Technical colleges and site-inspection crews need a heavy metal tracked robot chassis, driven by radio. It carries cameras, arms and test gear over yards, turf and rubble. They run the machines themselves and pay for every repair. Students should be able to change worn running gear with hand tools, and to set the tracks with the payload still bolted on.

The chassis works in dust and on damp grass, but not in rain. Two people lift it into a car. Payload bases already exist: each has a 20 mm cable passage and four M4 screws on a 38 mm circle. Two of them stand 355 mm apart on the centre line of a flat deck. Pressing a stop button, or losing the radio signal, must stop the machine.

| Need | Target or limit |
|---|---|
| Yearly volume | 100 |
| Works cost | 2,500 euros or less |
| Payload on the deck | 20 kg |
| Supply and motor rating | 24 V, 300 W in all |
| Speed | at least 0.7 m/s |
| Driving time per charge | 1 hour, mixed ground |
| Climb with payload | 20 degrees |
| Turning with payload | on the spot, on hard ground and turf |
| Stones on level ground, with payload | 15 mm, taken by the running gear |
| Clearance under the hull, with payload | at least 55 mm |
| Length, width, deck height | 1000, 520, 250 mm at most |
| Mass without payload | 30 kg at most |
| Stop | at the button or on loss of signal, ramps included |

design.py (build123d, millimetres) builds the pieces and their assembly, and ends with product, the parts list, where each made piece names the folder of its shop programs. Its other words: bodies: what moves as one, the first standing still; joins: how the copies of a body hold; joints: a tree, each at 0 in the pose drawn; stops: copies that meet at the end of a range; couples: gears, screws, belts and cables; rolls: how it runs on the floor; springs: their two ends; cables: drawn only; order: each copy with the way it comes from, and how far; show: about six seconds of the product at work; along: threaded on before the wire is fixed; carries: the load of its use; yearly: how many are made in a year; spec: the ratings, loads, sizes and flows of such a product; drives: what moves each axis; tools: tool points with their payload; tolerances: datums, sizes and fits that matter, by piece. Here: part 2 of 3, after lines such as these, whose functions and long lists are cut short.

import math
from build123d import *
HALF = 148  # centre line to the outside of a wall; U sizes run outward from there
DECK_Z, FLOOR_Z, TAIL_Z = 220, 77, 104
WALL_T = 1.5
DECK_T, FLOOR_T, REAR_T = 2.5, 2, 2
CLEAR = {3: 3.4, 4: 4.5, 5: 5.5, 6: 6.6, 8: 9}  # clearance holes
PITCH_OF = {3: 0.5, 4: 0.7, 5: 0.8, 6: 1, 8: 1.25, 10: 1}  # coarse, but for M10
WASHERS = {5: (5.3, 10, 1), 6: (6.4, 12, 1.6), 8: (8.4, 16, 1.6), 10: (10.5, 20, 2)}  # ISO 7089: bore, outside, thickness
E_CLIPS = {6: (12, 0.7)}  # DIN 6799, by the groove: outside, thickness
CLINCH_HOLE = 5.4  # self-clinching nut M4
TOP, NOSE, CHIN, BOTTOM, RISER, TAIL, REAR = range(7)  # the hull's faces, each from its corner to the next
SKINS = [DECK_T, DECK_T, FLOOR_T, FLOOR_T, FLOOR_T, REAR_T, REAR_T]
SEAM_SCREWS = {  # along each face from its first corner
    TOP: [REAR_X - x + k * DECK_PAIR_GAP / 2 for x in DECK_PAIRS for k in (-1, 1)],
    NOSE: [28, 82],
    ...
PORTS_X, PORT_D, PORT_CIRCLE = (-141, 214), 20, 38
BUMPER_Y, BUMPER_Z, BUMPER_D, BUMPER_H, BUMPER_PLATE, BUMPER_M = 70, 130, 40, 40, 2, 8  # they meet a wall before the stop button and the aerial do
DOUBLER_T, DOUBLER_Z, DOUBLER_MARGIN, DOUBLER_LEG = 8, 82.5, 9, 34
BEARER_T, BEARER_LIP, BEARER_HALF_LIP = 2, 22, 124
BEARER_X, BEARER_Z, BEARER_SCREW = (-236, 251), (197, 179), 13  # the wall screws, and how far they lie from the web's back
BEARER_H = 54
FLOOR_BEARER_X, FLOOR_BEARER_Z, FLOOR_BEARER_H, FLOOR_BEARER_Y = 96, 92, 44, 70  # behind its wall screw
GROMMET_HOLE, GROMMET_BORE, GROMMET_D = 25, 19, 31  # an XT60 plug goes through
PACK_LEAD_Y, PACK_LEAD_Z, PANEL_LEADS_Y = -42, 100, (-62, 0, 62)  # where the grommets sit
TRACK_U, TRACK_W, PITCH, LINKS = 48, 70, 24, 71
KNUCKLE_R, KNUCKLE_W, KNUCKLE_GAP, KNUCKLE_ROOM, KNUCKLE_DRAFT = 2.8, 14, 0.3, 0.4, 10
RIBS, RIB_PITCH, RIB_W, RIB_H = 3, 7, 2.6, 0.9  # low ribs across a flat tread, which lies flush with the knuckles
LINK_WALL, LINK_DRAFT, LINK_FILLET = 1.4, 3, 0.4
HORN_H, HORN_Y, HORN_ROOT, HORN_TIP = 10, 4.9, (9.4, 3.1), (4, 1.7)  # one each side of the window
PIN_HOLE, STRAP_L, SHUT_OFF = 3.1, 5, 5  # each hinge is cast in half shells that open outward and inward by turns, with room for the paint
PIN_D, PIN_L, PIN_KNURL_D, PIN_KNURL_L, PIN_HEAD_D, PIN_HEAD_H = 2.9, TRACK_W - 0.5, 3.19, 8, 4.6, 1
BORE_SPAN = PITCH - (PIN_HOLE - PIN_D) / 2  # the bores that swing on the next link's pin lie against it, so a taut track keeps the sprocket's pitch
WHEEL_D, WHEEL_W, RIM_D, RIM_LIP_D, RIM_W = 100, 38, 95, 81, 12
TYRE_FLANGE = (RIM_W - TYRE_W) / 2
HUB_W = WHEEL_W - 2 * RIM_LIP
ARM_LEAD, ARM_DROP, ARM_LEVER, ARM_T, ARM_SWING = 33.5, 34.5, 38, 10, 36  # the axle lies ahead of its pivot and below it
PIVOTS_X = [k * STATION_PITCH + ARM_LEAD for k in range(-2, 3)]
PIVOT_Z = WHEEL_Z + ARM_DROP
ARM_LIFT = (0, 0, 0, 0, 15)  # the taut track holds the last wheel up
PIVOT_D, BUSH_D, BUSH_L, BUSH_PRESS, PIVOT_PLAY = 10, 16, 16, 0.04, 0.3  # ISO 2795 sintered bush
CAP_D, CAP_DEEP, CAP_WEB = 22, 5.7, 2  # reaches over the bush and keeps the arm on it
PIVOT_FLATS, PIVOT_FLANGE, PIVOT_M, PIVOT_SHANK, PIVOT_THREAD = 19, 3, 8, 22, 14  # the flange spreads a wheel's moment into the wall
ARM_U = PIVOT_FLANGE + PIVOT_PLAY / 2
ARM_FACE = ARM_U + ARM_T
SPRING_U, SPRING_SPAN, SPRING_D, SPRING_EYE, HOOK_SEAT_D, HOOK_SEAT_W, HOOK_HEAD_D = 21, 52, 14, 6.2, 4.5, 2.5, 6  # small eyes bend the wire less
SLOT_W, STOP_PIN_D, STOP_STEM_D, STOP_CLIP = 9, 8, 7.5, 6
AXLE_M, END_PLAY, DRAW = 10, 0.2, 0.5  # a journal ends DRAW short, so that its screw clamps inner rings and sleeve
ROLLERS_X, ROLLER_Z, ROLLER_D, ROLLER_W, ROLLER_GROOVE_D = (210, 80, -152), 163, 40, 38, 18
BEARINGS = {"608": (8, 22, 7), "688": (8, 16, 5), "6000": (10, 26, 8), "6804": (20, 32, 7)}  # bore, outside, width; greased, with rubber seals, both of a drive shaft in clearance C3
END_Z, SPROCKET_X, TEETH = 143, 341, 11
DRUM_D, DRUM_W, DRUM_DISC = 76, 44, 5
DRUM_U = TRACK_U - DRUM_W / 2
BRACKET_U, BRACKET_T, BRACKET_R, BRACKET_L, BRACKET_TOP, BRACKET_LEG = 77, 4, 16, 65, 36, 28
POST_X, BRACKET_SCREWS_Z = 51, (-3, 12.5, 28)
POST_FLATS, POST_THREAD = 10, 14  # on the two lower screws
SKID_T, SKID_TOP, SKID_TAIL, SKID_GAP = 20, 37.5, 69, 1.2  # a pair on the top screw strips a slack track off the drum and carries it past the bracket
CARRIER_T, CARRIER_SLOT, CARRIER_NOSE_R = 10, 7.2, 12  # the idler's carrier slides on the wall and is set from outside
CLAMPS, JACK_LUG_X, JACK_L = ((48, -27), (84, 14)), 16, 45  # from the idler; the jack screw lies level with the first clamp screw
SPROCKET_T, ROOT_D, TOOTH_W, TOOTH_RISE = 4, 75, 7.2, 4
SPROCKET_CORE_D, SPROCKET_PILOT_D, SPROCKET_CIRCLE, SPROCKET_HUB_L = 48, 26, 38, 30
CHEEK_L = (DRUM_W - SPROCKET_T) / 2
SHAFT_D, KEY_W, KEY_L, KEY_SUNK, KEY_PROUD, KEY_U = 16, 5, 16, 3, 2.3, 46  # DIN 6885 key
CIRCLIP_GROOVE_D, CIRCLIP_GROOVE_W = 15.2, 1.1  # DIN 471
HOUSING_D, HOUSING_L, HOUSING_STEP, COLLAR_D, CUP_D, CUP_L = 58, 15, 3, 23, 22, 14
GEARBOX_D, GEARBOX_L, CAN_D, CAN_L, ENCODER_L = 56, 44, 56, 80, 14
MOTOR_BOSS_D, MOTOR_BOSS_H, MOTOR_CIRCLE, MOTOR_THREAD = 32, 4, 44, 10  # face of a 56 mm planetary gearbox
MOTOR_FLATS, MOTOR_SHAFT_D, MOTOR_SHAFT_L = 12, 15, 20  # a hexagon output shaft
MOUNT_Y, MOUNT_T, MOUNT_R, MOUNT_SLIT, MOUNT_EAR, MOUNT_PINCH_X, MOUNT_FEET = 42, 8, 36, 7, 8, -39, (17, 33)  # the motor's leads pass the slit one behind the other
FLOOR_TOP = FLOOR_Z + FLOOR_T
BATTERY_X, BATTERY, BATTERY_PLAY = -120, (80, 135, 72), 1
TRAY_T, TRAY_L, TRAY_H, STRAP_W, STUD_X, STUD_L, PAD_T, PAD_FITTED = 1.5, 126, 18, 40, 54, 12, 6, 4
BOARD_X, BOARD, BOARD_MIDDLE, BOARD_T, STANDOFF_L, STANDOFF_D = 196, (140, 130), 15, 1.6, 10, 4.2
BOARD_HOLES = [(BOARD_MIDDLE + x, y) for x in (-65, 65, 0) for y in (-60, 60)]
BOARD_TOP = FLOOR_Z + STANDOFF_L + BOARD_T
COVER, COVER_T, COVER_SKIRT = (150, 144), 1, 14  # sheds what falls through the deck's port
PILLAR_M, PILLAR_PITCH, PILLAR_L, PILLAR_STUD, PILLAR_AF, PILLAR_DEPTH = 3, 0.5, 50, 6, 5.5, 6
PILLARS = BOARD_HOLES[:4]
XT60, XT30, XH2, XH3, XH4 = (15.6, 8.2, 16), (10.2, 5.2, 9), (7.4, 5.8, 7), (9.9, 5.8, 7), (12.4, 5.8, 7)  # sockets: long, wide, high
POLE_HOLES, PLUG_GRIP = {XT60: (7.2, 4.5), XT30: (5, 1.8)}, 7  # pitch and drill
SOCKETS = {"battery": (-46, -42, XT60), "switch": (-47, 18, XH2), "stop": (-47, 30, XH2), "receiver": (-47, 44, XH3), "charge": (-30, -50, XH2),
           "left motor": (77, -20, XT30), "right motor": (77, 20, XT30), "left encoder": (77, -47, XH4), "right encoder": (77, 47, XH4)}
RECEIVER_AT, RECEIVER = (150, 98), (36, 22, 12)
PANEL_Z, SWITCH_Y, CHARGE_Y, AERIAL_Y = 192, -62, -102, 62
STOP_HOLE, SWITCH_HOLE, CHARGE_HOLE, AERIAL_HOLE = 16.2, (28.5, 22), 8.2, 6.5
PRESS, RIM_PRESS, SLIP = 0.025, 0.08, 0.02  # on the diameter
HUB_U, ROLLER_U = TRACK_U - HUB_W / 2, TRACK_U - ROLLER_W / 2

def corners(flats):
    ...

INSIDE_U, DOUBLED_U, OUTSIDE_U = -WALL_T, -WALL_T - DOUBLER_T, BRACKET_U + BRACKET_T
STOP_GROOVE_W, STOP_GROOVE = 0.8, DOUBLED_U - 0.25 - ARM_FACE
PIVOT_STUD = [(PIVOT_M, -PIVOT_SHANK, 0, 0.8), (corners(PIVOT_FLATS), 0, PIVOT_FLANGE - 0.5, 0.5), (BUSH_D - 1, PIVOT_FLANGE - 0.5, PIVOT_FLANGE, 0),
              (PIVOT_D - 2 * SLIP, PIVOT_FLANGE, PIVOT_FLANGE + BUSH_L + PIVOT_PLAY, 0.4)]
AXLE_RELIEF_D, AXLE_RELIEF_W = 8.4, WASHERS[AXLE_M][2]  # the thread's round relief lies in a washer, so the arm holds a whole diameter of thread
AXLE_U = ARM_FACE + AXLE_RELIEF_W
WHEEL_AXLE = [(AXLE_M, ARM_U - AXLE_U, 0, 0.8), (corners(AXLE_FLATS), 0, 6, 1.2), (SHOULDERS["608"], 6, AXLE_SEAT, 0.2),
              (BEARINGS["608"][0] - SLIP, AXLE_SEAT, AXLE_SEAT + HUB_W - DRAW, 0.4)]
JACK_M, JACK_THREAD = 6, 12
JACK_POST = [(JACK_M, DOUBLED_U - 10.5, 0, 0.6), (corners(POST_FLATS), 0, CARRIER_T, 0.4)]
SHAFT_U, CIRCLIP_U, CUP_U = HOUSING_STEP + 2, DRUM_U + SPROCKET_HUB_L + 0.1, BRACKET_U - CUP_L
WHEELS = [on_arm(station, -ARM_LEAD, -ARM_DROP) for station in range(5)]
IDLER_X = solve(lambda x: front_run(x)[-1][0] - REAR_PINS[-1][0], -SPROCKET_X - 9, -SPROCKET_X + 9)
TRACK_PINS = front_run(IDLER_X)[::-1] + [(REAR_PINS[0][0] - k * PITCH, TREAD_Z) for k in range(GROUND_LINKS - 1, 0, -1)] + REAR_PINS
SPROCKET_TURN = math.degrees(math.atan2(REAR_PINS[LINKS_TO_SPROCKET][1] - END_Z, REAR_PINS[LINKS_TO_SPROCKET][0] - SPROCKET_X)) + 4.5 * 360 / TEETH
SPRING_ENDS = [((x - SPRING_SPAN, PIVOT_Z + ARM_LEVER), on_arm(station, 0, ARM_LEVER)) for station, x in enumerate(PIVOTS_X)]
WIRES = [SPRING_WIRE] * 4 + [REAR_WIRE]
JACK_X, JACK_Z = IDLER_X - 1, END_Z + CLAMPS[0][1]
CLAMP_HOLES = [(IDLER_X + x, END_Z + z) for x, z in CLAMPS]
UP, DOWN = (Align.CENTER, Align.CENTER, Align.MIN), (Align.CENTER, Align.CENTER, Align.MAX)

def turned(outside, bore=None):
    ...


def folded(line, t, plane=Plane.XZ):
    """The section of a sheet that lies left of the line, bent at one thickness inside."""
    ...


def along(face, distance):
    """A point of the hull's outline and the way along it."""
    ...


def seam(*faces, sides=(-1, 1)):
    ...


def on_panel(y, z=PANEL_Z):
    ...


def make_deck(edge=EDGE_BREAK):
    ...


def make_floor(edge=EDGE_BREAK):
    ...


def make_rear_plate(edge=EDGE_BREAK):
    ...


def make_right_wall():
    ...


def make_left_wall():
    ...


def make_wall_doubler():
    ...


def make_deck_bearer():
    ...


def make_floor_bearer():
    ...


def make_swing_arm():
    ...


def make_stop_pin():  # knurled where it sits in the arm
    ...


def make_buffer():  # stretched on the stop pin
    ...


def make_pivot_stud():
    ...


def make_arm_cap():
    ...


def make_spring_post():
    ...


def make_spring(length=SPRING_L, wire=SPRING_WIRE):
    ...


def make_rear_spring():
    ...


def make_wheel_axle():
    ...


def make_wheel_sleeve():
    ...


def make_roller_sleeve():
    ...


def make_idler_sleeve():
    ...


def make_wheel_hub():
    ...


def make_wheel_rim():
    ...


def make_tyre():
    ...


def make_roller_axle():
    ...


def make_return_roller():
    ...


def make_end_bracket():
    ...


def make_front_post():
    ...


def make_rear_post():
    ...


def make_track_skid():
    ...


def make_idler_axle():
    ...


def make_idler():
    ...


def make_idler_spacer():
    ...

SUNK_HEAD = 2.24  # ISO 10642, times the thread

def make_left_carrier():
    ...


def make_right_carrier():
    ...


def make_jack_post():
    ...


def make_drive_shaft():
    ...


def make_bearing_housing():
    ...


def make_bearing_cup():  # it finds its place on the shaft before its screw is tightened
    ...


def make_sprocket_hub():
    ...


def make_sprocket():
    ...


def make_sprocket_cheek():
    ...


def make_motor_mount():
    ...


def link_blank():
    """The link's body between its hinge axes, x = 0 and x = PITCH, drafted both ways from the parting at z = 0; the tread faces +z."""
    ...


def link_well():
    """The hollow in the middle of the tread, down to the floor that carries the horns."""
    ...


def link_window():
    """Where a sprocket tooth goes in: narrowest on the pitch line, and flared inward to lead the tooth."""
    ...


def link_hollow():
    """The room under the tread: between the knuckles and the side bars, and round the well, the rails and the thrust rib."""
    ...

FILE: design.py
def hinge_cores():
    """What the die's halves leave of the pins' holes: from the tread's side, a groove in the middle of each knuckle; from the other, the rest."""
    r, flare, out = PIN_HOLE / 2, math.radians(LINK_DRAFT), KNUCKLE_R + 1
    touch = r * math.cos(flare), -r * math.sin(flare)
    mouth, lean = touch[0] + (out - touch[1]) * math.tan(flare), out * math.tan(math.radians(SHUT_OFF))
    with BuildPart() as groove:
        with BuildSketch(Plane.XZ):
            with BuildLine():
                Polyline(touch, (mouth, out), (-mouth, out), (-touch[0], touch[1]))
                ThreePointArc((-touch[0], touch[1]), (0, -r), touch)
            make_face()
        extrude(amount=TRACK_W / 2, both=True)
    with BuildPart() as wedge:
        with BuildSketch(Plane.YZ):
            Polygon((lean - STRAP_L / 2, -out), (STRAP_L / 2 - lean, -out), (STRAP_L / 2 + lean, out), (-STRAP_L / 2 - lean, out), align=None)
        extrude(amount=out, both=True)
    straps = [Pos(BORE_SPAN * (k % 2), k * KNUCKLE_W) for k in range(-2, 3)]
    with BuildPart() as outer:
        with Locations(*straps):
            add(groove.part & wedge.part)
    with BuildPart() as inner:
        with Locations(*[Location((x, 0, 0), (180, 0, 0)) for x in (0, BORE_SPAN)]):
            add(groove.part)
        with Locations(*straps):
            add(wedge.part, mode=Mode.SUBTRACT)
    return outer.part, inner.part


def make_track_link():  # the die's outer corner radii are left out
    blank, hollow, well, window, hinges = link_blank(), link_hollow(), link_well(), link_window(), hinge_cores()
    with BuildPart() as link:
        add(blank)
        add(hollow, mode=Mode.SUBTRACT)
        with BuildSketch(Plane((PITCH / 2, 0, KNUCKLE_R))):  # the tread's ribs
            with GridLocations(RIB_PITCH, 0, RIBS, 1):
                Rectangle(RIB_W, TRACK_W - 1)
        extrude(amount=RIB_H, taper=KNUCKLE_DRAFT)
        add([well, window], mode=Mode.SUBTRACT)
        for side in (-1, 1):  # the guide horns
            for size, z in ((HORN_ROOT, -KNUCKLE_R), (HORN_TIP, -KNUCKLE_R - HORN_H)):
                with BuildSketch(Plane((PITCH / 2, side * HORN_Y, z))):
                    Rectangle(*size)
            loft()
        for cores in hinges:
            add(cores, mode=Mode.SUBTRACT)
    return link.part


TRACK_PIN = [(PIN_D, -PIN_L, -PIN_KNURL_L, 0.3), (PIN_KNURL_D, -PIN_KNURL_L, 0, 0), (PIN_HEAD_D, 0, PIN_HEAD_H, 0.3)]


def make_track_pin():  # its knurl bites into the outer knuckle
    with BuildPart() as pin:
        revolve(turned(TRACK_PIN), Axis.Z)
    return pin.part


# ---------------------------------------------------------------- battery and board
def make_battery_tray():
    y = BATTERY[1] / 2 + BATTERY_PLAY + TRAY_T
    with BuildPart() as tray:
        extrude(folded([(-y, TRAY_H), (-y, 0), (y, 0), (y, TRAY_H)], TRAY_T, Plane.YZ), amount=TRAY_L / 2, both=True)
        with GridLocations(2 * STUD_X, 0, 2, 1):
            Hole(CLEAR[4] / 2)
    return tray.part


def make_battery_strap():
    x, top = BATTERY[0] / 2 + BATTERY_PLAY, BATTERY[2] + PAD_FITTED
    with BuildPart() as strap:
        extrude(folded([(-TRAY_L / 2, 0), (-x, 0), (-x, top), (x, top), (x, 0), (TRAY_L / 2, 0)], TRAY_T), amount=STRAP_W / 2, both=True)
        with GridLocations(2 * STUD_X, 0, 2, 1):
            Hole(CLEAR[4] / 2)
    return strap.part


def make_battery_pad():
    with BuildPart() as pad:
        with BuildSketch():
            RectangleRounded(BATTERY[0] - 10, STRAP_W - 4, 4)
        extrude(amount=PAD_T)
    return pad.part


BOARD_R, BOARD_HOLE = 4, 3.2


def make_controller_board():
    with BuildPart() as board:
        with BuildSketch(), Locations((BOARD_MIDDLE, 0)):
            RectangleRounded(*BOARD, BOARD_R)
        extrude(amount=BOARD_T)
        with Locations(*BOARD_HOLES):
            Hole(BOARD_HOLE / 2)
        for x, y, size in SOCKETS.values():
            if size in POLE_HOLES:
                with Locations((x, y)), GridLocations(0, POLE_HOLES[size][0], 1, 2):
                    Hole(POLE_HOLES[size][1] / 2)
    return board.part


def make_board_cover():
    y, low = COVER[1] / 2 - COVER_T, COVER_T - COVER_SKIRT
    with BuildPart() as cover:
        extrude(folded([(-y, low), (-y, 0), (y, 0), (y, low)], COVER_T, Plane.YZ), amount=COVER[0] / 2, both=True)
        with Locations(*[(x - BOARD_MIDDLE, y) for x, y in PILLARS]):
            Hole(CLEAR[3] / 2)
    return cover.part


# ---------------------------------------------------------------- standard parts
BUTTON_HEADS = {3: (5.7, 1.65, 2), 4: (7.6, 2.2, 2.5), 5: (9.5, 2.75, 3), 6: (10.5, 3.3, 4), 8: (14, 4.4, 5)}  # ISO 7380: across, high, key
CAP_HEADS = {4: (7, 3), 5: (8.5, 4), 6: (10, 5)}  # ISO 4762: across, key
LOCK_NUTS = {4: (7, 3.2, 5), 5: (8, 4.7, 6.2), 6: (10, 5.2, 7), 8: (13, 6.8, 9.2)}  # ISO 10511: flats, hexagon, in all


def ring(outside, bore, wide, outer_edge=0, inner_edge=0):
    with BuildPart() as part:
        revolve(turned([(outside, 0, wide, outer_edge)], [(bore, 0, wide, inner_edge)]), Axis.Z)
    return part.part


def make_button_screw(m, length):
    across, high, key = BUTTON_HEADS[m]
    with BuildPart() as screw:
        with BuildSketch(Plane.XZ):
            with BuildLine():
                Polyline((0.7 * key, high), (0, high), (0, -length), (m / 2, -length), (m / 2, 0), (across / 2, 0), (across / 2, 0.15 * high))
                RadiusArc((across / 2, 0.15 * high), (0.7 * key, high), -0.6 * across)
            make_face()
        revolve(axis=Axis.Z)
        with BuildSketch(Plane.XY.offset(high)):
            RegularPolygon(key / 2, 6, major_radius=False)
        extrude(amount=-0.6 * high, mode=Mode.SUBTRACT)
    return screw.part


def make_cap_screw(m, length):
    across, key = CAP_HEADS[m]
    with BuildPart() as screw:
        revolve(turned([(m, -length, 0, 0.4), (across, 0, m, 0.2)]), Axis.Z)
        with BuildSketch(Plane.XY.offset(m)):
            RegularPolygon(key / 2, 6, major_radius=False)
        extrude(amount=-0.55 * m, mode=Mode.SUBTRACT)
    return screw.part


def make_sunk_screw(m, length):
    head, key = SUNK_HEAD * m / 2, BUTTON_HEADS[m][2]
    with BuildPart() as screw:
        Cylinder(m / 2, length, align=DOWN)
        Cone(m / 2, head, head - m / 2, align=DOWN)
        with BuildSketch():
            RegularPolygon(key / 2, 6, major_radius=False)
        extrude(amount=-0.4 * m, mode=Mode.SUBTRACT)
    return screw.part


def make_e_clip(groove):
    outside, t = E_CLIPS[groove]
    with BuildPart() as clip:
        with BuildSketch():
            Circle(outside / 2)
            Circle(groove / 2, mode=Mode.SUBTRACT)
            Rectangle(outside, 0.85 * groove, align=(Align.MIN, Align.CENTER), mode=Mode.SUBTRACT)
        extrude(amount=t)
    return clip.part


def make_pillar_standoff():
    up, down = (Align.CENTER, Align.CENTER, Align.MIN), (Align.CENTER, Align.CENTER, Align.MAX)
    with BuildPart() as standoff:
        Cylinder(0.59 * PILLAR_AF, PILLAR_L, align=up)
        chamfer(standoff.edges().filter_by(GeomType.CIRCLE), 0.08 * PILLAR_AF)  # turned ends, which cut the hexagon's corners
        with BuildSketch():
            RegularPolygon(PILLAR_AF / 2, 6, major_radius=False, rotation=30)
        extrude(amount=PILLAR_L, mode=Mode.INTERSECT)
        with Locations((0, 0, PILLAR_L)):
            Cylinder(PILLAR_M / 2, PILLAR_DEPTH, align=down, mode=Mode.SUBTRACT)  # female thread, at its major diameter
        Cylinder(PILLAR_M / 2 - 0.65 * PILLAR_PITCH, 1.5 * PILLAR_PITCH, align=down)  # undercut
        with Locations((0, 0, -1.5 * PILLAR_PITCH)):
            Cylinder(PILLAR_M / 2, PILLAR_STUD - 1.5 * PILLAR_PITCH, align=down)  # stud
        chamfer(standoff.edges().group_by(Axis.Z)[0], 0.6 * PILLAR_PITCH)
    return standoff.part


BUMPER_BUSH = (1.56 * BUMPER_M, BUMPER_M + 1)  # a closed nut, buried in the rubber


def make_bumper_plate():
    with BuildPart() as plate:
        Cylinder(BUMPER_D / 2 - 0.3, BUMPER_PLATE, align=UP)
        Cylinder(BUMPER_BUSH[0] / 2, BUMPER_BUSH[1], align=UP)
        Cylinder(BUMPER_M / 2, BUMPER_M, align=UP, mode=Mode.SUBTRACT)
    return plate.part


def make_bumper_rubber():
    with BuildPart() as rubber:
        with Locations((0, 0, BUMPER_H / 2)):
            Cylinder(BUMPER_D / 2, BUMPER_H - 2 * BUMPER_PLATE)
        with Locations((0, 0, 0), (0, 0, BUMPER_H)):
            Cylinder(BUMPER_BUSH[0] / 2, 2 * BUMPER_BUSH[1], mode=Mode.SUBTRACT)
    return rubber.part


def make_lock_nut(m):
    flats, hexagon, high = LOCK_NUTS[m]
    with BuildPart() as nut:
        with BuildSketch():
            RegularPolygon(flats / 2, 6, major_radius=False)
        extrude(amount=hexagon)
        Cylinder(0.45 * flats, high, align=UP)
        Hole(m / 2)
    return nut.part


def make_washer(m):
    bore, outside, t = WASHERS[m]
    return ring(outside, bore, t)


def make_clinch_nut():
    with BuildPart() as nut:
        revolve(turned([(CLINCH_HOLE, -0.9, 0, 0), (7.9, 0, 2, 0)], [(4, -0.9, 2, 0)]), Axis.Z)
    return nut.part


def make_clinch_stud():
    with BuildPart() as stud:
        Cylinder(4 / 2, STUD_L, align=UP)
    return stud.part


def make_standoff():
    return ring(STANDOFF_D, 3, STANDOFF_L)


def make_bearing(name):
    """Inner and outer ring."""
    bore, outside, wide = BEARINGS[name]
    race = bore + 0.32 * (outside - bore)
    return ring(race, bore, wide, inner_edge=0.2), ring(outside, race + 0.5, wide, outer_edge=0.2)


def make_pivot_bush():
    return ring(BUSH_D + BUSH_PRESS, PIVOT_D, BUSH_L, 0.4, 0.4)


def make_key():
    with BuildPart() as key:
        with BuildSketch():
            SlotOverall(KEY_L, KEY_W)
        extrude(amount=KEY_W)
        chamfer(key.edges().group_by(Axis.Z)[0] + key.edges().group_by(Axis.Z)[-1], 0.3)
    return key.part


def make_circlip():
    inner = CIRCLIP_GROOVE_D / 2
    with BuildPart() as clip:
        with BuildSketch():
            with Locations((0, 0.4)):
                Circle(inner + 1.8)
            with Locations((0, -inner - 1)):
                Rectangle(10, 4.4)
            Circle(inner + 3.7, mode=Mode.INTERSECT)
            Circle(inner, mode=Mode.SUBTRACT)
            Rectangle(3.3, 2 * inner, align=(Align.CENTER, Align.MAX), mode=Mode.SUBTRACT)
            with Locations((-3.3, -9), (3.3, -9)):
                Circle(1.7 / 2, mode=Mode.SUBTRACT)
        extrude(amount=1)
    return clip.part


def make_grommet():
    with BuildPart() as grommet:
        with Locations((0, 0, 1), (0, 0, -BEARER_T - 1)):
            Cylinder(GROMMET_D / 2, 2)
        fillet(grommet.edges(), 0.8)
        Cylinder(GROMMET_HOLE / 2, BEARER_T, align=DOWN)
        Hole(GROMMET_BORE / 2)
        rims = grommet.edges().filter_by(GeomType.CIRCLE).filter_by(lambda edge: abs(edge.radius - GROMMET_BORE / 2) < 0.01)
        fillet(rims, 0.4)
    return grommet.part


# ---------------------------------------------------------------- bought units
MOTOR_TAIL = GEARBOX_L + CAN_L + ENCODER_L
PLANET_CARRIER_D, PLANET_CARRIER_L = 22, 4  # keeps the output shaft in the gearbox


def make_gearbox():
    with BuildPart() as gearbox:
        revolve(turned([(GEARBOX_D, -GEARBOX_L, 0, 0.5), (MOTOR_BOSS_D - 2 * SLIP, 0, MOTOR_BOSS_H, 0.4)]), Axis.Z)
        with PolarLocations(MOTOR_CIRCLE / 2, 4, 45):
            Hole(5 / 2, MOTOR_THREAD)
        Hole(MOTOR_SHAFT_D / 2 + 0.1, MOTOR_THREAD)
        with Locations((0, 0, 0.05 - MOTOR_THREAD)):
            Cylinder(PLANET_CARRIER_D / 2 + 0.1, PLANET_CARRIER_L + 0.1, align=DOWN, mode=Mode.SUBTRACT)
    return gearbox.part


def make_motor():
    with BuildPart() as motor:
        revolve(turned([(CAN_D - 6, -MOTOR_TAIL, ENCODER_L - MOTOR_TAIL, 1.5), (CAN_D, ENCODER_L - MOTOR_TAIL, -GEARBOX_L, 1)]), Axis.Z)
        with Locations((3 - CAN_D / 2, 0, ENCODER_L / 2 - MOTOR_TAIL)):  # the leads leave the encoder's cap here, in a row along the axis
            Box(4, 6, 11)
    return motor.part


def make_motor_shaft():
    with BuildPart() as shaft:
        revolve(turned([(PLANET_CARRIER_D, -MOTOR_THREAD - PLANET_CARRIER_L, -MOTOR_THREAD, 0), (MOTOR_SHAFT_D, -MOTOR_THREAD, MOTOR_BOSS_H + 1, 0),
                        (corners(MOTOR_FLATS), MOTOR_BOSS_H + 1, MOTOR_SHAFT_L, 0.9)]), Axis.Z)
        with BuildSketch(Plane.XY.offset(MOTOR_SHAFT_L)):
            Circle(MOTOR_SHAFT_D / 2)
            RegularPolygon(MOTOR_FLATS / 2, 6, major_radius=False, mode=Mode.SUBTRACT)
        extrude(amount=MOTOR_BOSS_H + 1 - MOTOR_SHAFT_L, mode=Mode.SUBTRACT)
    return shaft.part


def make_battery():
    with BuildPart() as pack:
        Box(*BATTERY, align=UP)
        fillet(pack.edges(), 4)
    return pack.part


def keyed(size, less):
    """A plug's outline, with two corners cut off so that it goes in one way only."""
    with BuildSketch() as outline:
        Rectangle(size[1] - 2 * less, size[0] - 2 * less)
        chamfer(outline.vertices().group_by(Axis.Y)[0], size[1] / 4 - 0.6 * less)
    return outline.sketch


def make_socket(size):
    with BuildPart() as socket:
        extrude(keyed(size, 0), amount=size[2])
        extrude(Pos(0, 0, size[2] / 2) * keyed(size, 0.7), amount=size[2] / 2, mode=Mode.SUBTRACT)
    return socket.part


def make_plug(size):
    with BuildPart() as plug:
        extrude(Pos(0, 0, size[2] / 2) * keyed(size, 0.7), amount=size[2] / 2)
        extrude(Pos(0, 0, size[2]) * keyed(size, 0), amount=PLUG_GRIP)
    return plug.part


def make_receiver():
    with BuildPart() as receiver:
        Box(*RECEIVER, align=UP)
        fillet(receiver.edges().filter_by(Axis.Z), 2)
    return receiver.part


SMA_D = 6.35


def make_aerial():  # SMA bulkhead, 1/4-36
    with BuildPart() as aerial:
        revolve(turned([(3, -12, -8, 0.3), (SMA_D, -8, 0, 0.3), (10, 0, 8, 0.5), (8, 8, 27, 2)]), Axis.Z)
    return aerial.part


def make_panel_nut(d, flats, t):
    with BuildPart() as nut:
        with BuildSketch(Plane.XY.offset(-REAR_T)):
            RegularPolygon(flats / 2, 6, major_radius=False)
            Circle(d / 2, mode=Mode.SUBTRACT)
        extrude(amount=-t)
    return nut.part


def make_charge_socket():
    with BuildPart() as socket:
        revolve(turned([(6.5, -13, -8, 0), (8, -8, 0, 0), (10, 0, 2, 0)]), Axis.Z)
        with Locations((0, 0, 2)):
            Cylinder(5.6 / 2, 11, align=DOWN, mode=Mode.SUBTRACT)
    return socket.part


STOP_D, STOP_COLLAR_D, STOP_HEAD_D, STOP_RISE, STOP_TRAVEL, STOP_DEEP = 16, 20, 30, 27, 4, 28
STOP_TAB, STOP_TABS = 6, (-4.4, 4.4)


def make_stop_body():
    with BuildPart() as body:
        revolve(turned([(STOP_D, -9.5, 0, 0), (STOP_COLLAR_D, 0, 5, 0.4)]), Axis.Z)
        with Locations((0, 0, 5)):
            Hole(0.41 * STOP_D + 0.15, STOP_TRAVEL + 1)
    return body.part


def make_stop_head():
    with BuildPart() as head:
        with Locations((0, 0, STOP_RISE)):
            Cylinder(STOP_HEAD_D / 2, 14, align=DOWN)
            fillet(head.edges().group_by(Axis.Z)[-1], 7)
            Cylinder(0.41 * STOP_D, STOP_RISE - STOP_TRAVEL, align=DOWN)
    return head.part


def make_stop_contacts():
    with BuildPart() as contacts:
        with Locations((0, 0, -9.5)):
            Box(STOP_COLLAR_D, STOP_COLLAR_D, STOP_DEEP - 9.5, align=DOWN)
        fillet(contacts.edges().filter_by(Axis.Z), 2)
        with Locations(*[(x, 0, -STOP_DEEP) for x in STOP_TABS]):
            Box(2.8, 0.5, STOP_TAB, align=DOWN)
    return contacts.part


SWITCH_RIM, SWITCH_DEEP, SWITCH_TAB, SWITCH_TILT = 2.2, 17, 9, 8
SWITCH_TABS = [(x, y) for x in (0, 10) for y in (-5.5, 5.5)]


def make_switch_housing():
    long, wide = SWITCH_HOLE
    with BuildPart() as housing:
        Box(31, 25, SWITCH_RIM, align=UP)
        fillet(housing.edges().filter_by(Axis.Z), 1)
        Box(long - 0.3, wide - 0.3, SWITCH_DEEP, align=DOWN)
        with BuildSketch(Plane.XZ):  # snap wedges
            Polygon((long / 2 - 0.2, -0.8), (long / 2 + 0.55, -3.4), (long / 2 - 0.2, -11), align=None)
            mirror(about=Plane.YZ)
        extrude(amount=0.22 * wide, both=True)
        with Locations((0, 0, -5.5)):
            Box(long - 2.3, wide - 1.7, 10, align=UP, mode=Mode.SUBTRACT)
        with Locations(Location((0, 0, SWITCH_RIM / 2), (90, 0, 0))):
            Cylinder(0.65, wide - 0.8, mode=Mode.SUBTRACT)
        with Locations(*[(x, y, -SWITCH_DEEP) for x, y in SWITCH_TABS]):
            Box(0.8, 6.3, SWITCH_TAB, align=DOWN)
    return housing.part


def make_switch_rocker():
    r = SWITCH_HOLE[0] / 2 - 1.3
    high = 1.4 + r * math.tan(math.radians(SWITCH_TILT))
    with BuildPart() as rocker:
        with BuildSketch(Plane.XZ.shift_origin((0, 0, SWITCH_RIM / 2))):
            Circle(r)
            Polygon((0, 1.4), (-r, high), (-r, -2), (r, -2), (r, high), align=None, rotation=SWITCH_TILT, mode=Mode.INTERSECT)
        extrude(amount=SWITCH_HOLE[1] / 2 - 1, both=True)
        with Locations(Location((0, 0, SWITCH_RIM / 2), (90, 0, 0))):
            Cylinder(0.6, SWITCH_HOLE[1] - 0.9)
    return rocker.part


# ---------------------------------------------------------------- places
SIDES = {-1: "left", 1: "right"}
FLIP = Rot(180, 0, 0)


def at(side, x, u, z):
    return [x, side * (HALF + u), z]


def outboard(side, x, u, z, turn=0):
    """A place with its z pointing away from the hull's middle."""
    return Plane(at(side, x, u, z), x_dir=(math.cos(math.radians(turn)), 0, math.sin(math.radians(turn))), z_dir=(0, side, 0)).location


def inboard(side, x, u, z):
    return outboard(side, x, u, z) * FLIP


def upright(side, x, u, z, t, way=1, lift=0):
    """A plate that stands between u and u + t with its y upward; way -1 turns it to face the other end."""
    return Plane(at(side, x, u + t * (way == side), z), x_dir=(way, 0, 0), z_dir=(0, -way, 0)).location * Rot(0, 0, -lift)


def circle_of_four(place, diameter):
    return [place * hole for hole in PolarLocations(diameter / 2, 4, 45)]


def link_place(side, a, b):
    return Plane(at(side, a[0], TRACK_U, a[1]), x_dir=(b[0] - a[0], 0, b[1] - a[1]), z_dir=(b[1] - a[1], 0, a[0] - b[0])).location


def spring_line(side, station):
    """Where a spring's two hooks pull."""
    post, pin = (Vector(at(side, x, SPRING_U, z)) for x, z in SPRING_ENDS[station])
    reach = (pin - post).normalized() * (HOOK_SEAT_D + WIRES[station]) / 2
    return post - reach, pin + reach


def spring_place(side, station):
    start, end = spring_line(side, station)
    return Plane(start, x_dir=Vector(0, 1, 0).cross(end - start), z_dir=end - start).location


def on_board(*names):
    return [Pos(BOARD_X + SOCKETS[name][0], SOCKETS[name][1], BOARD_TOP) for name in names]


STATIONS = [(side, station) for side in SIDES for station in range(5)]
PIVOTS = [(side, PIVOTS_X[station], PIVOT_Z) for side, station in STATIONS]
AXLES = [(side, *WHEELS[station]) for side, station in STATIONS]
ANCHORS, LEVERS = ([(side, *SPRING_ENDS[station][end]) for side, station in STATIONS] for end in (0, 1))
ROLLERS = [(side, x, ROLLER_Z) for side in SIDES for x in ROLLERS_X[::-1]]
FRONT_SCREWS, REAR_SCREWS = ([(side, x, END_Z + z) for side in SIDES for z in BRACKET_SCREWS_Z] for x in (IDLER_X + POST_X, SPROCKET_X - POST_X))
SKID_Z = END_Z + BRACKET_SCREWS_Z[-1]
FRONT_POSTS, REAR_POSTS = ([(side, x, z) for side, x, z in screws if z < SKID_Z] for screws in (FRONT_SCREWS, REAR_SCREWS))
SKID_ROOTS = [(side, x, u, way) for x, u, way in ((IDLER_X, CARRIER_T, 1), (SPROCKET_X, 0, -1)) for side in SIDES]
BEARER_ENDS = [(side, x, z) for x in BEARER_X for side in SIDES for z in BEARER_Z]
DRIVES = [outboard(side, SPROCKET_X, 0, END_Z, SPROCKET_TURN) for side in SIDES]
MOTORS = [outboard(side, SPROCKET_X, INSIDE_U, END_Z) for side in SIDES]
DECK_BEARERS = [Plane((x - way * BEARER_SCREW, 0, DECK_Z - DECK_T), x_dir=(0, -way, 0), z_dir=(way, 0, 0)).location for x, way in zip(BEARER_X, (1, -1))]
FLOOR_BEARER = Plane((FLOOR_BEARER_X - BEARER_SCREW, 0, FLOOR_TOP), x_dir=(0, 1, 0), z_dir=(1, 0, 0)).location
WALL_NUTS = [place * Pos(0, 0, -SKINS[face] - WALL_T) * FLIP for side in SIDES for face in SEAM_SCREWS for place in seam(face, sides=[side])]
GROMMETS = [FLOOR_BEARER * Pos(PACK_LEAD_Y, PACK_LEAD_Z - FLOOR_TOP, BEARER_T), *[DECK_BEARERS[1] * Pos(y, BEARER_H / 2, BEARER_T) for y in PANEL_LEADS_Y]]
TRACK = [link_place(side, a, b) for side in SIDES for a, b in zip(TRACK_PINS, TRACK_PINS[1:])]
JACKS = [Location(at(side, JACK_X, CARRIER_T / 2, JACK_Z), (0, 90, 0)) for side in SIDES]
CLAMP_SCREWS = [outboard(side, x, CARRIER_T, z) for side in SIDES for x, z in CLAMP_HOLES]
BUMPERS = [on_panel(side * BUMPER_Y, BUMPER_Z) for side in SIDES]
PORT_NUTS = [Pos(x, 0, DECK_Z - DECK_T) * place * FLIP for x in PORTS_X for place in PolarLocations(PORT_CIRCLE / 2, 4)]
BATTERY_Z = FLOOR_TOP + TRAY_T
CONNECTORS = {"Power": on_board("battery"), "Switch": on_board("switch"), "Motor": on_board("left motor", "right motor"), "Stop": on_board("stop"), "Charge lead": on_board("charge"),
              "Receiver": on_board("receiver"), "Encoder": on_board("left encoder", "right encoder")}

if __name__ == "__main__":
    deck, floor, rear_plate, left_wall, right_wall = make_deck(), make_floor(), make_rear_plate(), make_left_wall(), make_right_wall()
    doubler, deck_bearer, floor_bearer, grommet = make_wall_doubler(), make_deck_bearer(), make_floor_bearer(), make_grommet()
    arm, stop_pin, buffer, spring_post = make_swing_arm(), make_stop_pin(), make_buffer(), make_spring_post()
    spring, rear_spring, pivot_stud, bush, skid = make_spring(), make_rear_spring(), make_pivot_stud(), make_pivot_bush(), make_track_skid()
    wheel_axle, hub, rim, tyre = make_wheel_axle(), make_wheel_hub(), make_wheel_rim(), make_tyre()
    roller_axle, roller, bracket, front_post, rear_post = make_roller_axle(), make_return_roller(), make_end_bracket(), make_front_post(), make_rear_post()
    idler_axle, idler, spacer, jack_post = make_idler_axle(), make_idler(), make_idler_spacer(), make_jack_post()
    left_carrier, right_carrier, arm_cap = make_left_carrier(), make_right_carrier(), make_arm_cap()

    wheel_sleeve, roller_sleeve, idler_sleeve = make_wheel_sleeve(), make_roller_sleeve(), make_idler_sleeve()
    drive_shaft, housing, cup, mount = make_drive_shaft(), make_bearing_housing(), make_bearing_cup(), make_motor_mount()
    sprocket_hub, sprocket, cheek, key, circlip = make_sprocket_hub(), make_sprocket(), make_sprocket_cheek(), make_key(), make_circlip()
    gearbox, motor, motor_shaft = make_gearbox(), make_motor(), make_motor_shaft()
    link, track_pin, stop_clip = make_track_link(), make_track_pin(), make_e_clip(STOP_CLIP)
    cover, pillar, bumper_plate, bumper_rubber = make_board_cover(), make_pillar_standoff(), make_bumper_plate(), make_bumper_rubber()
    tray, strap, pad, battery = make_battery_tray(), make_battery_strap(), make_battery_pad(), make_battery()
    board, standoff, receiver, aerial, charge_socket = make_controller_board(), make_standoff(), make_receiver(), make_aerial(), make_charge_socket()
    stop_body, stop_head, stop_contacts, switch, rocker = make_stop_body(), make_stop_head(), make_stop_contacts(), make_switch_housing(), make_switch_rocker()
    aerial_nut, charge_nut, stop_nut = make_panel_nut(SMA_D, 8, 1.6), make_panel_nut(8, 11, 2), make_panel_nut(STOP_D, 19, 3)
    xt60_socket, xt30_socket, xh2_socket, xh3_socket, xh4_socket = (make_socket(size) for size in (XT60, XT30, XH2, XH3, XH4))
    xt60_plug, xt30_plug, xh2_plug, xh3_plug, xh4_plug = (make_plug(size) for size in (XT60, XT30, XH2, XH3, XH4))
    (inner_608, outer_608), (inner_688, outer_688), (inner_6000, outer_6000), (inner_6804, outer_6804) = (make_bearing(name) for name in BEARINGS)
    m3x6, m4x8, m4x35, m6x10, m8x10 = (make_button_screw(*size) for size in ((3, 6), (4, 8), (4, 35), (6, 10), (8, 10)))
    m5x10, m5x14, m5x16, m5x20 = (make_button_screw(5, length) for length in (10, 14, 16, 20))
    cap_m4x25, cap_m5x25, cap_m6x25, jack_screw = make_cap_screw(4, 25), make_cap_screw(5, 25), make_cap_screw(6, 25), make_button_screw(5, JACK_L)
    sunk_m5x20, sunk_m6x20 = make_sunk_screw(5, 20), make_sunk_screw(6, 20)
    clinch_nut, clinch_stud = make_clinch_nut(), make_clinch_stud()
    nut_m4, nut_m5, nut_m6, nut_m8 = (make_lock_nut(m) for m in LOCK_NUTS)
    washer_m5, washer_m6, washer_m8, washer_m10 = (make_washer(m) for m in WASHERS)

    wheel_seats = [place for side, x, z in AXLES for place in (outboard(side, x, HUB_U, z), inboard(side, x, HUB_U + HUB_W, z))]
    rim_seats = [place for side, x, z in AXLES for place in (outboard(side, x, TRACK_U - WHEEL_W / 2, z), inboard(side, x, TRACK_U + WHEEL_W / 2, z))]
    roller_seats = [place for side, x, z in ROLLERS for place in (outboard(side, x, ROLLER_U, z), inboard(side, x, ROLLER_U + ROLLER_W, z))]
    idler_seats = [place for side in SIDES for place in (outboard(side, IDLER_X, DRUM_U, END_Z), inboard(side, IDLER_X, DRUM_U + DRUM_W, END_Z))]
    wheel_ends = [outboard(side, x, HUB_U + HUB_W, z) for side, x, z in AXLES]
    pivot_ends = [outboard(side, x, PIVOT_STUD[-1][2], z) for side, x, z in PIVOTS]
    roller_ends = [outboard(side, x, ROLLER_U + ROLLER_W, z) for side, x, z in ROLLERS]

    assembly = Compound(children=[
        Location() * floor,  # Floor-1
        Location() * deck,  # Deck-1
        Location() * rear_plate,  # Rear plate-1
        upright(-1, 0, 0, 0, 0) * left_wall,  # Left wall-1
        upright(1, 0, 0, 0, 0) * right_wall,  # Right wall-1
        *[upright(side, 0, DOUBLED_U, 0, DOUBLER_T) * doubler for side in SIDES],  # Wall doubler
        *[place * clinch_nut for place in WALL_NUTS],  # Wall nut
        *[place * m4x8 for place in seam(TOP, NOSE)],  # Deck screw
        *[place * m4x8 for place in seam(CHIN, BOTTOM)],  # Floor screw
        *[place * m4x8 for place in seam(TAIL, REAR)],  # Rear plate screw
        *[place * clinch_nut for place in PORT_NUTS],  # Port nut
        *[place * bumper_plate for place in BUMPERS],  # Bumper foot plate
        *[place * bumper_rubber for place in BUMPERS],  # Bumper rubber
        *[place * Pos(0, 0, BUMPER_H) * FLIP * bumper_plate for place in BUMPERS],  # Bumper face plate
        *[place * Pos(0, 0, -REAR_T) * FLIP * washer_m8 for place in BUMPERS],  # Bumper washer
        *[place * Pos(0, 0, -REAR_T - WASHERS[8][2]) * FLIP * m8x10 for place in BUMPERS],  # Bumper screw
        *[place * deck_bearer for place in DECK_BEARERS],  # Deck bearer
        *[inboard(side, x, INSIDE_U - BEARER_T, z) * clinch_nut for side, x, z in BEARER_ENDS],  # Deck bearer nut
        *[outboard(side, x, 0, z) * m4x8 for side, x, z in BEARER_ENDS],  # Deck bearer screw
        FLOOR_BEARER * floor_bearer,  # Floor bearer-1
        *[inboard(side, FLOOR_BEARER_X, INSIDE_U - BEARER_T, FLOOR_BEARER_Z) * clinch_nut for side in SIDES],  # Floor bearer end nut
        *[outboard(side, FLOOR_BEARER_X, 0, FLOOR_BEARER_Z) * m4x8 for side in SIDES],  # Floor bearer end screw
        *[Pos(FLOOR_BEARER_X, side * FLOOR_BEARER_Y, FLOOR_TOP + BEARER_T) * clinch_nut for side in SIDES],  # Floor bearer foot nut
        *[Pos(FLOOR_BEARER_X, side * FLOOR_BEARER_Y, FLOOR_Z) * FLIP * m4x8 for side in SIDES],  # Floor bearer foot screw
        *[place * grommet for place in GROMMETS],  # Grommet

        *[upright(side, PIVOTS_X[station], ARM_U, PIVOT_Z, ARM_T, lift=ARM_LIFT[station]) * arm for side, station in STATIONS],  # Swing arm
        *[outboard(side, x, ARM_U, z) * bush for side, x, z in PIVOTS],  # Pivot bush
        *[outboard(side, x, 0, z) * pivot_stud for side, x, z in PIVOTS],  # Pivot stud
        *[inboard(side, x, DOUBLED_U, z) * washer_m8 for side, x, z in PIVOTS],  # Pivot washer
        *[inboard(side, x, DOUBLED_U - WASHERS[8][2], z) * nut_m8 for side, x, z in PIVOTS],  # Pivot nut
        *[place * Pos(0, 0, -CAP_DEEP) * arm_cap for place in pivot_ends],  # Arm cap
        *[place * Pos(0, 0, CAP_WEB) * m5x10 for place in pivot_ends],  # Arm screw
        *[outboard(side, x, ARM_FACE, z) * stop_pin for side, x, z in LEVERS],  # Stop pin
        *[outboard(side, x, DOUBLED_U, z) * buffer for side, x, z in LEVERS],  # Buffer
        *[inboard(side, x, ARM_FACE + STOP_GROOVE - 0.05, z) * stop_clip for side, x, z in LEVERS],  # Buffer clip
        *[outboard(side, x, 0, z) * spring_post for side, x, z in ANCHORS],  # Spring post
        *[inboard(side, x, DOUBLED_U, z) * m5x16 for side, x, z in ANCHORS],  # Spring post screw
        *[spring_place(side, station) * spring for side in SIDES for station in range(4)],  # Spring
        *[spring_place(side, 4) * rear_spring for side in SIDES],  # Rear spring
        *[outboard(side, x, ARM_FACE, z) * washer_m10 for side, x, z in AXLES],  # Axle washer
        *[outboard(side, x, AXLE_U, z) * wheel_axle for side, x, z in AXLES],  # Wheel axle
        *[outboard(side, x, HUB_U, z) * hub for side, x, z in AXLES],  # Wheel hub
        *[place * rim for place in rim_seats],  # Wheel rim
        *[place * Pos(0, 0, TYRE_FLANGE) * tyre for place in rim_seats],  # Tyre
        *[outboard(side, x, HUB_U + BEARINGS["608"][2], z) * wheel_sleeve for side, x, z in AXLES],  # Wheel sleeve
        *[place * inner_608 for place in wheel_seats],  # Wheel bearing inner ring
        *[place * outer_608 for place in wheel_seats],  # Wheel bearing outer ring
        *[place * washer_m5 for place in wheel_ends],  # Wheel washer
        *[place * Pos(0, 0, WASHERS[5][2]) * m5x10 for place in wheel_ends],  # Wheel screw

        *[outboard(side, x, 0, z) * roller_axle for side, x, z in ROLLERS],  # Roller axle
        *[inboard(side, x, DOUBLED_U, z) * m5x16 for side, x, z in ROLLERS],  # Roller axle screw
        *[outboard(side, x, ROLLER_U, z) * roller for side, x, z in ROLLERS],  # Return roller
        *[outboard(side, x, ROLLER_U + BEARINGS["688"][2], z) * roller_sleeve for side, x, z in ROLLERS],  # Roller sleeve
        *[place * inner_688 for place in roller_seats],  # Roller bearing inner ring
        *[place * outer_688 for place in roller_seats],  # Roller bearing outer ring
        *[place * washer_m5 for place in roller_ends],  # Roller washer
        *[place * Pos(0, 0, WASHERS[5][2]) * m5x10 for place in roller_ends],  # Roller screw

        *[upright(side, x, BRACKET_U, END_Z, BRACKET_T, way) * bracket for x, way in ((IDLER_X, 1), (SPROCKET_X, -1)) for side in SIDES],  # End bracket
        *[outboard(side, x, CARRIER_T, z) * front_post for side, x, z in FRONT_POSTS],  # Front post
        *[outboard(side, x, OUTSIDE_U, z) * m5x14 for side, x, z in FRONT_SCREWS + REAR_SCREWS],  # Bracket screw
        *[upright(side, x, u, END_Z, SKID_T, way) * skid for side, x, root, way in SKID_ROOTS for u in (root, BRACKET_U - SKID_T)],  # Track skid
        upright(-1, IDLER_X, 0, END_Z, CARRIER_T) * left_carrier,  # Left carrier-1
        upright(1, IDLER_X, 0, END_Z, CARRIER_T) * right_carrier,  # Right carrier-1
        *[inboard(side, x, 0, z) * sunk_m5x20 for side, x, z in FRONT_SCREWS],  # Carrier screw
        *[inboard(side, IDLER_X, 0, END_Z) * sunk_m6x20 for side in SIDES],  # Idler axle screw
        *[place * washer_m6 for place in CLAMP_SCREWS],  # Tension clamp washer
        *[place * Pos(0, 0, WASHERS[6][2]) * cap_m6x25 for place in CLAMP_SCREWS],  # Tension clamp screw
        *[outboard(side, JACK_X, 0, JACK_Z, 90) * jack_post for side in SIDES],  # Jack post
        *[inboard(side, JACK_X, DOUBLED_U, JACK_Z) * washer_m6 for side in SIDES],  # Jack post washer
        *[inboard(side, JACK_X, DOUBLED_U - WASHERS[6][2], JACK_Z) * nut_m6 for side in SIDES],  # Jack post nut
        *[place * Pos(0, 0, -POST_FLATS / 2) * FLIP * jack_screw for place in JACKS],  # Jack screw
        *[place * Pos(0, 0, POST_FLATS / 2 + END_PLAY) * nut_m5 for place in JACKS],  # Jack lock nut
        *[outboard(side, IDLER_X, CARRIER_T, END_Z) * idler_axle for side in SIDES],  # Idler axle
        *[outboard(side, IDLER_X, DRUM_U, END_Z) * idler for side in SIDES],  # Idler
        *[outboard(side, IDLER_X, DRUM_U + BEARINGS["6000"][2], END_Z) * idler_sleeve for side in SIDES],  # Idler sleeve
        *[place * inner_6000 for place in idler_seats],  # Idler bearing inner ring
        *[place * outer_6000 for place in idler_seats],  # Idler bearing outer ring
        *[inboard(side, IDLER_X, BRACKET_U, END_Z) * spacer for side in SIDES],  # Idler spacer
        *[outboard(side, x, OUTSIDE_U, END_Z) * m6x10 for x in (IDLER_X, SPROCKET_X) for side in SIDES],  # End screw

        *[place * gearbox for place in MOTORS],  # Gearbox
        *[place * motor for place in MOTORS],  # Motor with encoder
        *[place * Pos(0, 0, INSIDE_U) * motor_shaft for place in DRIVES],  # Motor shaft
        *[upright(side, SPROCKET_X, MOUNT_Y - MOUNT_T / 2 - HALF, END_Z, MOUNT_T) * mount for side in SIDES],  # Motor mount
        *[Pos(SPROCKET_X + MOUNT_PINCH_X, side * MOUNT_Y, END_Z + MOUNT_SLIT / 2 + MOUNT_EAR) * cap_m4x25 for side in SIDES],  # Pinch screw
        *[Pos(SPROCKET_X + x, side * MOUNT_Y, TAIL_Z) * FLIP * m4x8 for side in SIDES for x in MOUNT_FEET],  # Mount screw with thread lock
        *[outboard(side, SPROCKET_X, 0, END_Z) * housing for side in SIDES],  # Bearing housing
        *[place * cap_m5x25 for side in SIDES for place in circle_of_four(outboard(side, SPROCKET_X, HOUSING_L, END_Z), MOTOR_CIRCLE)],  # Housing screw
        *[place * Pos(0, 0, SHAFT_U) * inner_6804 for place in DRIVES],  # Drive bearing inner ring
        *[place * Pos(0, 0, SHAFT_U) * outer_6804 for place in DRIVES],  # Drive bearing outer ring
        *[place * drive_shaft for place in DRIVES],  # Drive shaft
        *[place * Location((SHAFT_D / 2 - KEY_SUNK, 0, KEY_U), (0, 90, 0)) * key for place in DRIVES],  # Key
        *[place * Pos(0, 0, DRUM_U) * sprocket_hub for place in DRIVES],  # Sprocket hub
        *[place * Pos(0, 0, DRUM_U + CHEEK_L) * sprocket for place in DRIVES],  # Sprocket
        *[place * Pos(0, 0, DRUM_U + CHEEK_L + SPROCKET_T) * cheek for place in DRIVES],  # Sprocket cheek
        *[place * m4x35 for drive in DRIVES for place in circle_of_four(drive * Pos(0, 0, DRUM_U + DRUM_W), SPROCKET_CIRCLE)],  # Sprocket screw
        *[place * Pos(0, 0, CIRCLIP_U) * circlip for place in DRIVES],  # Circlip
        *[place * Pos(0, 0, CUP_U) * cup for place in DRIVES],  # Bearing cup
        *[place * Pos(0, 0, CUP_U) * inner_688 for place in DRIVES],  # Cup bearing inner ring
        *[place * Pos(0, 0, CUP_U) * outer_688 for place in DRIVES],  # Cup bearing outer ring
        *[outboard(side, x, 0, z) * rear_post for side, x, z in REAR_POSTS],  # Rear post
        *[inboard(side, x, DOUBLED_U, z) * m5x20 for side, x, z in REAR_SCREWS],  # Rear post screw

        *[place * link for place in TRACK],  # Track link
        *[outboard(side, x, TRACK_U + TRACK_W / 2, z) * track_pin for side in SIDES for x, z in TRACK_PINS[:-1]],  # Track pin

        Pos(BATTERY_X, 0, FLOOR_TOP) * tray,  # Battery tray-1
        Pos(BATTERY_X, 0, BATTERY_Z) * battery,  # Battery-1
        Pos(BATTERY_X, 0, BATTERY_Z) * strap,  # Battery strap-1
        Pos(BATTERY_X, 0, BATTERY_Z + BATTERY[2] + PAD_FITTED - PAD_T) * pad,  # Battery pad-1
        *[Pos(BATTERY_X + side * STUD_X, 0, FLOOR_Z) * clinch_stud for side in SIDES],  # Strap stud
        *[Pos(BATTERY_X + side * STUD_X, 0, BATTERY_Z + TRAY_T) * nut_m4 for side in SIDES],  # Strap nut
        *[Pos(BOARD_X + x, y, FLOOR_Z) * standoff for x, y in BOARD_HOLES],  # Standoff
        Pos(BOARD_X, 0, BOARD_TOP - BOARD_T) * board,  # Controller board-1
        *[Pos(BOARD_X + x, y, BOARD_TOP) * m3x6 for x, y in BOARD_HOLES[len(PILLARS):]],  # Board screw
        *[Pos(BOARD_X + x, y, BOARD_TOP) * pillar for x, y in PILLARS],  # Cover pillar
        Pos(BOARD_X + BOARD_MIDDLE, 0, BOARD_TOP + PILLAR_L) * cover,  # Board cover-1
        *[Pos(BOARD_X + x, y, BOARD_TOP + PILLAR_L + COVER_T) * m3x6 for x, y in PILLARS],  # Cover screw
        *[place * xt60_socket for place in CONNECTORS["Power"]],  # Power socket
        *[place * xt60_plug for place in CONNECTORS["Power"]],  # Power plug
        *[place * xh2_socket for place in CONNECTORS["Switch"]],  # Switch socket
        *[place * xh2_plug for place in CONNECTORS["Switch"]],  # Switch plug
        *[place * xt30_socket for place in CONNECTORS["Motor"]],  # Motor socket
        *[place * xt30_plug for place in CONNECTORS["Motor"]],  # Motor plug
        *[place * xh2_socket for place in CONNECTORS["Stop"]],  # Stop socket
        *[place * xh2_plug for place in CONNECTORS["Stop"]],  # Stop plug
        *[place * xh2_socket for place in CONNECTORS["Charge lead"]],  # Charge lead socket
        *[place * xh2_plug for place in CONNECTORS["Charge lead"]],  # Charge lead plug
        *[place * xh3_socket for place in CONNECTORS["Receiver"]],  # Receiver socket
        *[place * xh3_plug for place in CONNECTORS["Receiver"]],  # Receiver plug
        *[place * xh4_socket for place in CONNECTORS["Encoder"]],  # Encoder socket
        *[place * xh4_plug for place in CONNECTORS["Encoder"]],  # Encoder plug
        Pos(*RECEIVER_AT, FLOOR_TOP) * receiver,  # Receiver-1
        on_panel(AERIAL_Y) * aerial,  # Aerial-1
        on_panel(AERIAL_Y) * aerial_nut,  # Aerial nut-1
        on_panel(CHARGE_Y) * charge_socket,  # Charge socket-1
        on_panel(CHARGE_Y) * charge_nut,  # Charge socket nut-1
        on_panel(SWITCH_Y) * switch,  # Main switch-1
        on_panel(SWITCH_Y) * rocker,  # Main switch rocker-1
        on_panel(0) * stop_body,  # Stop button-1
        on_panel(0) * stop_head,  # Stop button head-1
        on_panel(0) * stop_nut,  # Stop button nut-1
        on_panel(0) * stop_contacts,  # Stop button contacts-1
    ])


# ---------------------------------------------------------------- product
STAINLESS, SHEET, BAR, STEEL = "stainless steel 304", "aluminium 5052-H32", "aluminium 6061-T6", "free-cutting steel 11SMnPb30"
SHAFT_STEEL, WEAR_PLATE, RUBBER, ACETAL = "steel C45", "wear steel 450 HB", "rubber NBR", "acetal (POM)"
BRIGHT, BLACK, DARK_STEEL = "aluminium", "black anodised", "blackened steel"
GEAR_MOTOR = "brushed planetary gear motor 56 mm, 24 V, 150 W, 30:1, 190 rpm, with 12 mm hexagon shaft, Hall encoder and suppression capacitors"
BUMPER = "rubber buffer mount 40 x 40 M8, two tapped holes"
STOP_BUTTON = "emergency stop button 16 mm, 30 mm head, twist release, 1 NC"
ROCKER_SWITCH = "rectangular rocker switch 31 x 25, cut-out 28.5 x 22, 2-pole, 16 A"
UPWARD, DOWNWARD, FORWARD, REARWARD, ACROSS, ROLLING = [0, 0, 1], [0, 0, -1], [-1, 0, 0], [1, 0, 0], [0, 1, 0], [0, -1, 0]


def thread(male, d, start, end, pitch=None):
    return {"male": male, "d": d, "pitch": pitch or PITCH_OF[d], "from": list(start), "to": list(end)}


def made(name, material, finish, **more):
    return {name: {"folder": name.lower().replace(" ", "_"), "material": material, "finish": finish, **more}}


def bought(what, *names, **more):
    return {name: {"bought": what, **more} for name in names}


def copies(name, *numbers):
    return [f"{name}-{number}" for number in numbers]


def share(name, k, count=1):
    """The copies that belong to the k-th side, station or roller."""
    return copies(name, *range(k * count + 1, (k + 1) * count + 1))


def each(k, *names):
    return [f"{name}-{k + 1}" for name in names]


def put(names, way, travel=40):
    return {"put": names, "from": list(way), "travel": travel}


def rings(name, number):
    return copies(f"{name} bearing inner ring", number) + copies(f"{name} bearing outer ring", number)


def hinge(name, on, where, axis=ROLLING, **more):
    return {"name": name, "type": "hinge", "on": on, "moves": name, "at": where, "axis": axis, **more}


def outward(face):
    way = along(face, 0)[1]
    return [way.Y, 0, -way.X]


pieces = {
    **made("Deck", SHEET, BRIGHT), **made("Floor", SHEET, BRIGHT), **made("Rear plate", SHEET, BRIGHT),
    **made("Left wall", STAINLESS, "stainless steel"), **made("Right wall", STAINLESS, "stainless steel"),
    **made("Wall doubler", BAR, BRIGHT), **made("Deck bearer", SHEET, BRIGHT), **made("Floor bearer", SHEET, BRIGHT),
    **made("Swing arm", BAR, BLACK, threads=[thread(False, AXLE_M, (-ARM_LEAD, -ARM_DROP, 0), (-ARM_LEAD, -ARM_DROP, ARM_T))]),
    **made("Pivot stud", SHAFT_STEEL, DARK_STEEL, threads=[thread(True, PIVOT_M, (0, 0, -PIVOT_SHANK), (0, 0, PIVOT_THREAD - PIVOT_SHANK))]),
    **made("Arm cap", STEEL, DARK_STEEL), **made("Stop pin", STEEL, DARK_STEEL), **made("Buffer", RUBBER, "black rubber"), **made("Spring post", STEEL, DARK_STEEL),
    **made("Spring", "spring steel", DARK_STEEL), **made("Rear spring", "spring steel", DARK_STEEL),
    **made("Wheel axle", SHAFT_STEEL, DARK_STEEL, threads=[thread(True, AXLE_M, (0, 0, WHEEL_AXLE[0][1]), (0, 0, -AXLE_RELIEF_W))]),
    **made("Wheel hub", BAR, BLACK), **made("Wheel rim", BAR, BRIGHT), **made("Tyre", RUBBER, "black rubber"),
    **made("Roller axle", STEEL, DARK_STEEL), **made("Return roller", BAR, BRIGHT),
    **made("Wheel sleeve", BAR, BRIGHT), **made("Roller sleeve", BAR, BRIGHT), **made("Idler sleeve", BAR, BRIGHT),
    **made("End bracket", SHEET, BRIGHT), **made("Front post", STEEL, "zinc steel"), **made("Rear post", STEEL, "zinc steel"), **made("Track skid", ACETAL, "black plastic"),
    **made("Left carrier", BAR, BRIGHT), **made("Right carrier", BAR, BRIGHT),
    **made("Jack post", STEEL, DARK_STEEL, threads=[thread(True, JACK_M, (0, 0, JACK_POST[0][1]), (0, 0, JACK_POST[0][1] + JACK_THREAD))]),
    **made("Idler axle", STEEL, DARK_STEEL), **made("Idler", BAR, BLACK), **made("Idler spacer", BAR, BRIGHT),
    **made("Motor mount", BAR, BRIGHT), **made("Bearing housing", BAR, BLACK), **made("Drive shaft", SHAFT_STEEL, DARK_STEEL), **made("Bearing cup", STEEL, DARK_STEEL),
    **made("Sprocket hub", BAR, BLACK), **made("Sprocket", WEAR_PLATE, DARK_STEEL), **made("Sprocket cheek", BAR, BLACK),
    **made("Track link", "zinc", "black paint"), **made("Track pin", STAINLESS, DARK_STEEL),
    **made("Battery tray", SHEET, BRIGHT), **made("Battery strap", SHEET, BRIGHT), **made("Battery pad", "foam", "black foam"),
    **made("Controller board", "FR4", "green"), **made("Board cover", SHEET, BRIGHT),
    # Clinch nuts in the stainless walls are the hardened kind.
    # Every screw and axle stud in metal without a lock nut takes thread lock: a weak one at deck, rear plate, board and tension clamps, a medium one elsewhere.
    **bought("CLINCH M4", "Wall nut", "Deck bearer nut", "Floor bearer end nut", "Floor bearer foot nut", "Port nut"),
    **bought("STUD M4x12", "Strap stud"), **bought("ISO10511 M4", "Strap nut"),
    **bought("ISO7380 M4x8", "Deck screw", "Floor screw", "Rear plate screw", "Deck bearer screw", "Floor bearer end screw", "Floor bearer foot screw", "Mount screw with thread lock", finish="stainless steel"),
    **bought("ISO7380 M4x35", "Sprocket screw", finish=DARK_STEEL),
    **bought("ISO7380 M5x10", "Arm screw", "Wheel screw", "Roller screw", finish=DARK_STEEL), **bought("ISO7380 M5x14", "Bracket screw", finish=DARK_STEEL),
    **bought("ISO7380 M5x16", "Spring post screw", "Roller axle screw", finish=DARK_STEEL), **bought("ISO7380 M5x20", "Rear post screw", finish=DARK_STEEL),
    **bought("ISO7380 M6x10", "End screw", finish=DARK_STEEL), **bought("ISO7380 M8x10", "Bumper screw"),
    **bought("ISO10642 M5x20", "Carrier screw", finish=DARK_STEEL), **bought("ISO10642 M6x20", "Idler axle screw", finish=DARK_STEEL),
    **bought("ISO7380 M3x6", "Board screw", "Cover screw"), **bought("STANDOFF M3x10", "Standoff"),
    **bought("ISO4762 M4x25", "Pinch screw"), **bought("ISO4762 M5x25", "Housing screw", finish=DARK_STEEL), **bought("ISO4762 M6x25", "Tension clamp screw", finish=DARK_STEEL),
    **bought("ISO7380 M5x45", "Jack screw", finish=DARK_STEEL),
    **bought("ISO7040 M5", "Jack lock nut"), **bought("ISO7040 M6", "Jack post nut"), **bought("ISO7040 M8", "Pivot nut"),
    **bought("ISO7089 M5", "Wheel washer", "Roller washer", finish=DARK_STEEL), **bought("ISO7089 M6", "Tension clamp washer", "Jack post washer", finish=DARK_STEEL),
    **bought("ISO7089 M8", "Pivot washer", "Bumper washer", finish=DARK_STEEL), **bought("ISO7089 M10", "Axle washer", finish=DARK_STEEL),
    **bought("DIN6799 6", "Buffer clip"),
    **bought("male-female hexagon standoff M3 x 50 + 6, 5.5 across flats, brass", "Cover pillar", material="brass", finish="brass", grams=11.13,
             threads=[thread(True, PILLAR_M, (0, 0, -1.5 * PILLAR_PITCH), (0, 0, -PILLAR_STUD)), thread(False, PILLAR_M, (0, 0, PILLAR_L), (0, 0, PILLAR_L - PILLAR_DEPTH))]),
    **bought(BUMPER, "Bumper foot plate", "Bumper face plate", material="zinc steel", finish="zinc steel", grams=22.2, threads=[thread(False, BUMPER_M, (0, 0, 0), (0, 0, BUMPER_M))]),
    **bought(BUMPER, "Bumper rubber", material="rubber, 55 shore a", finish="black rubber", grams=50.7),
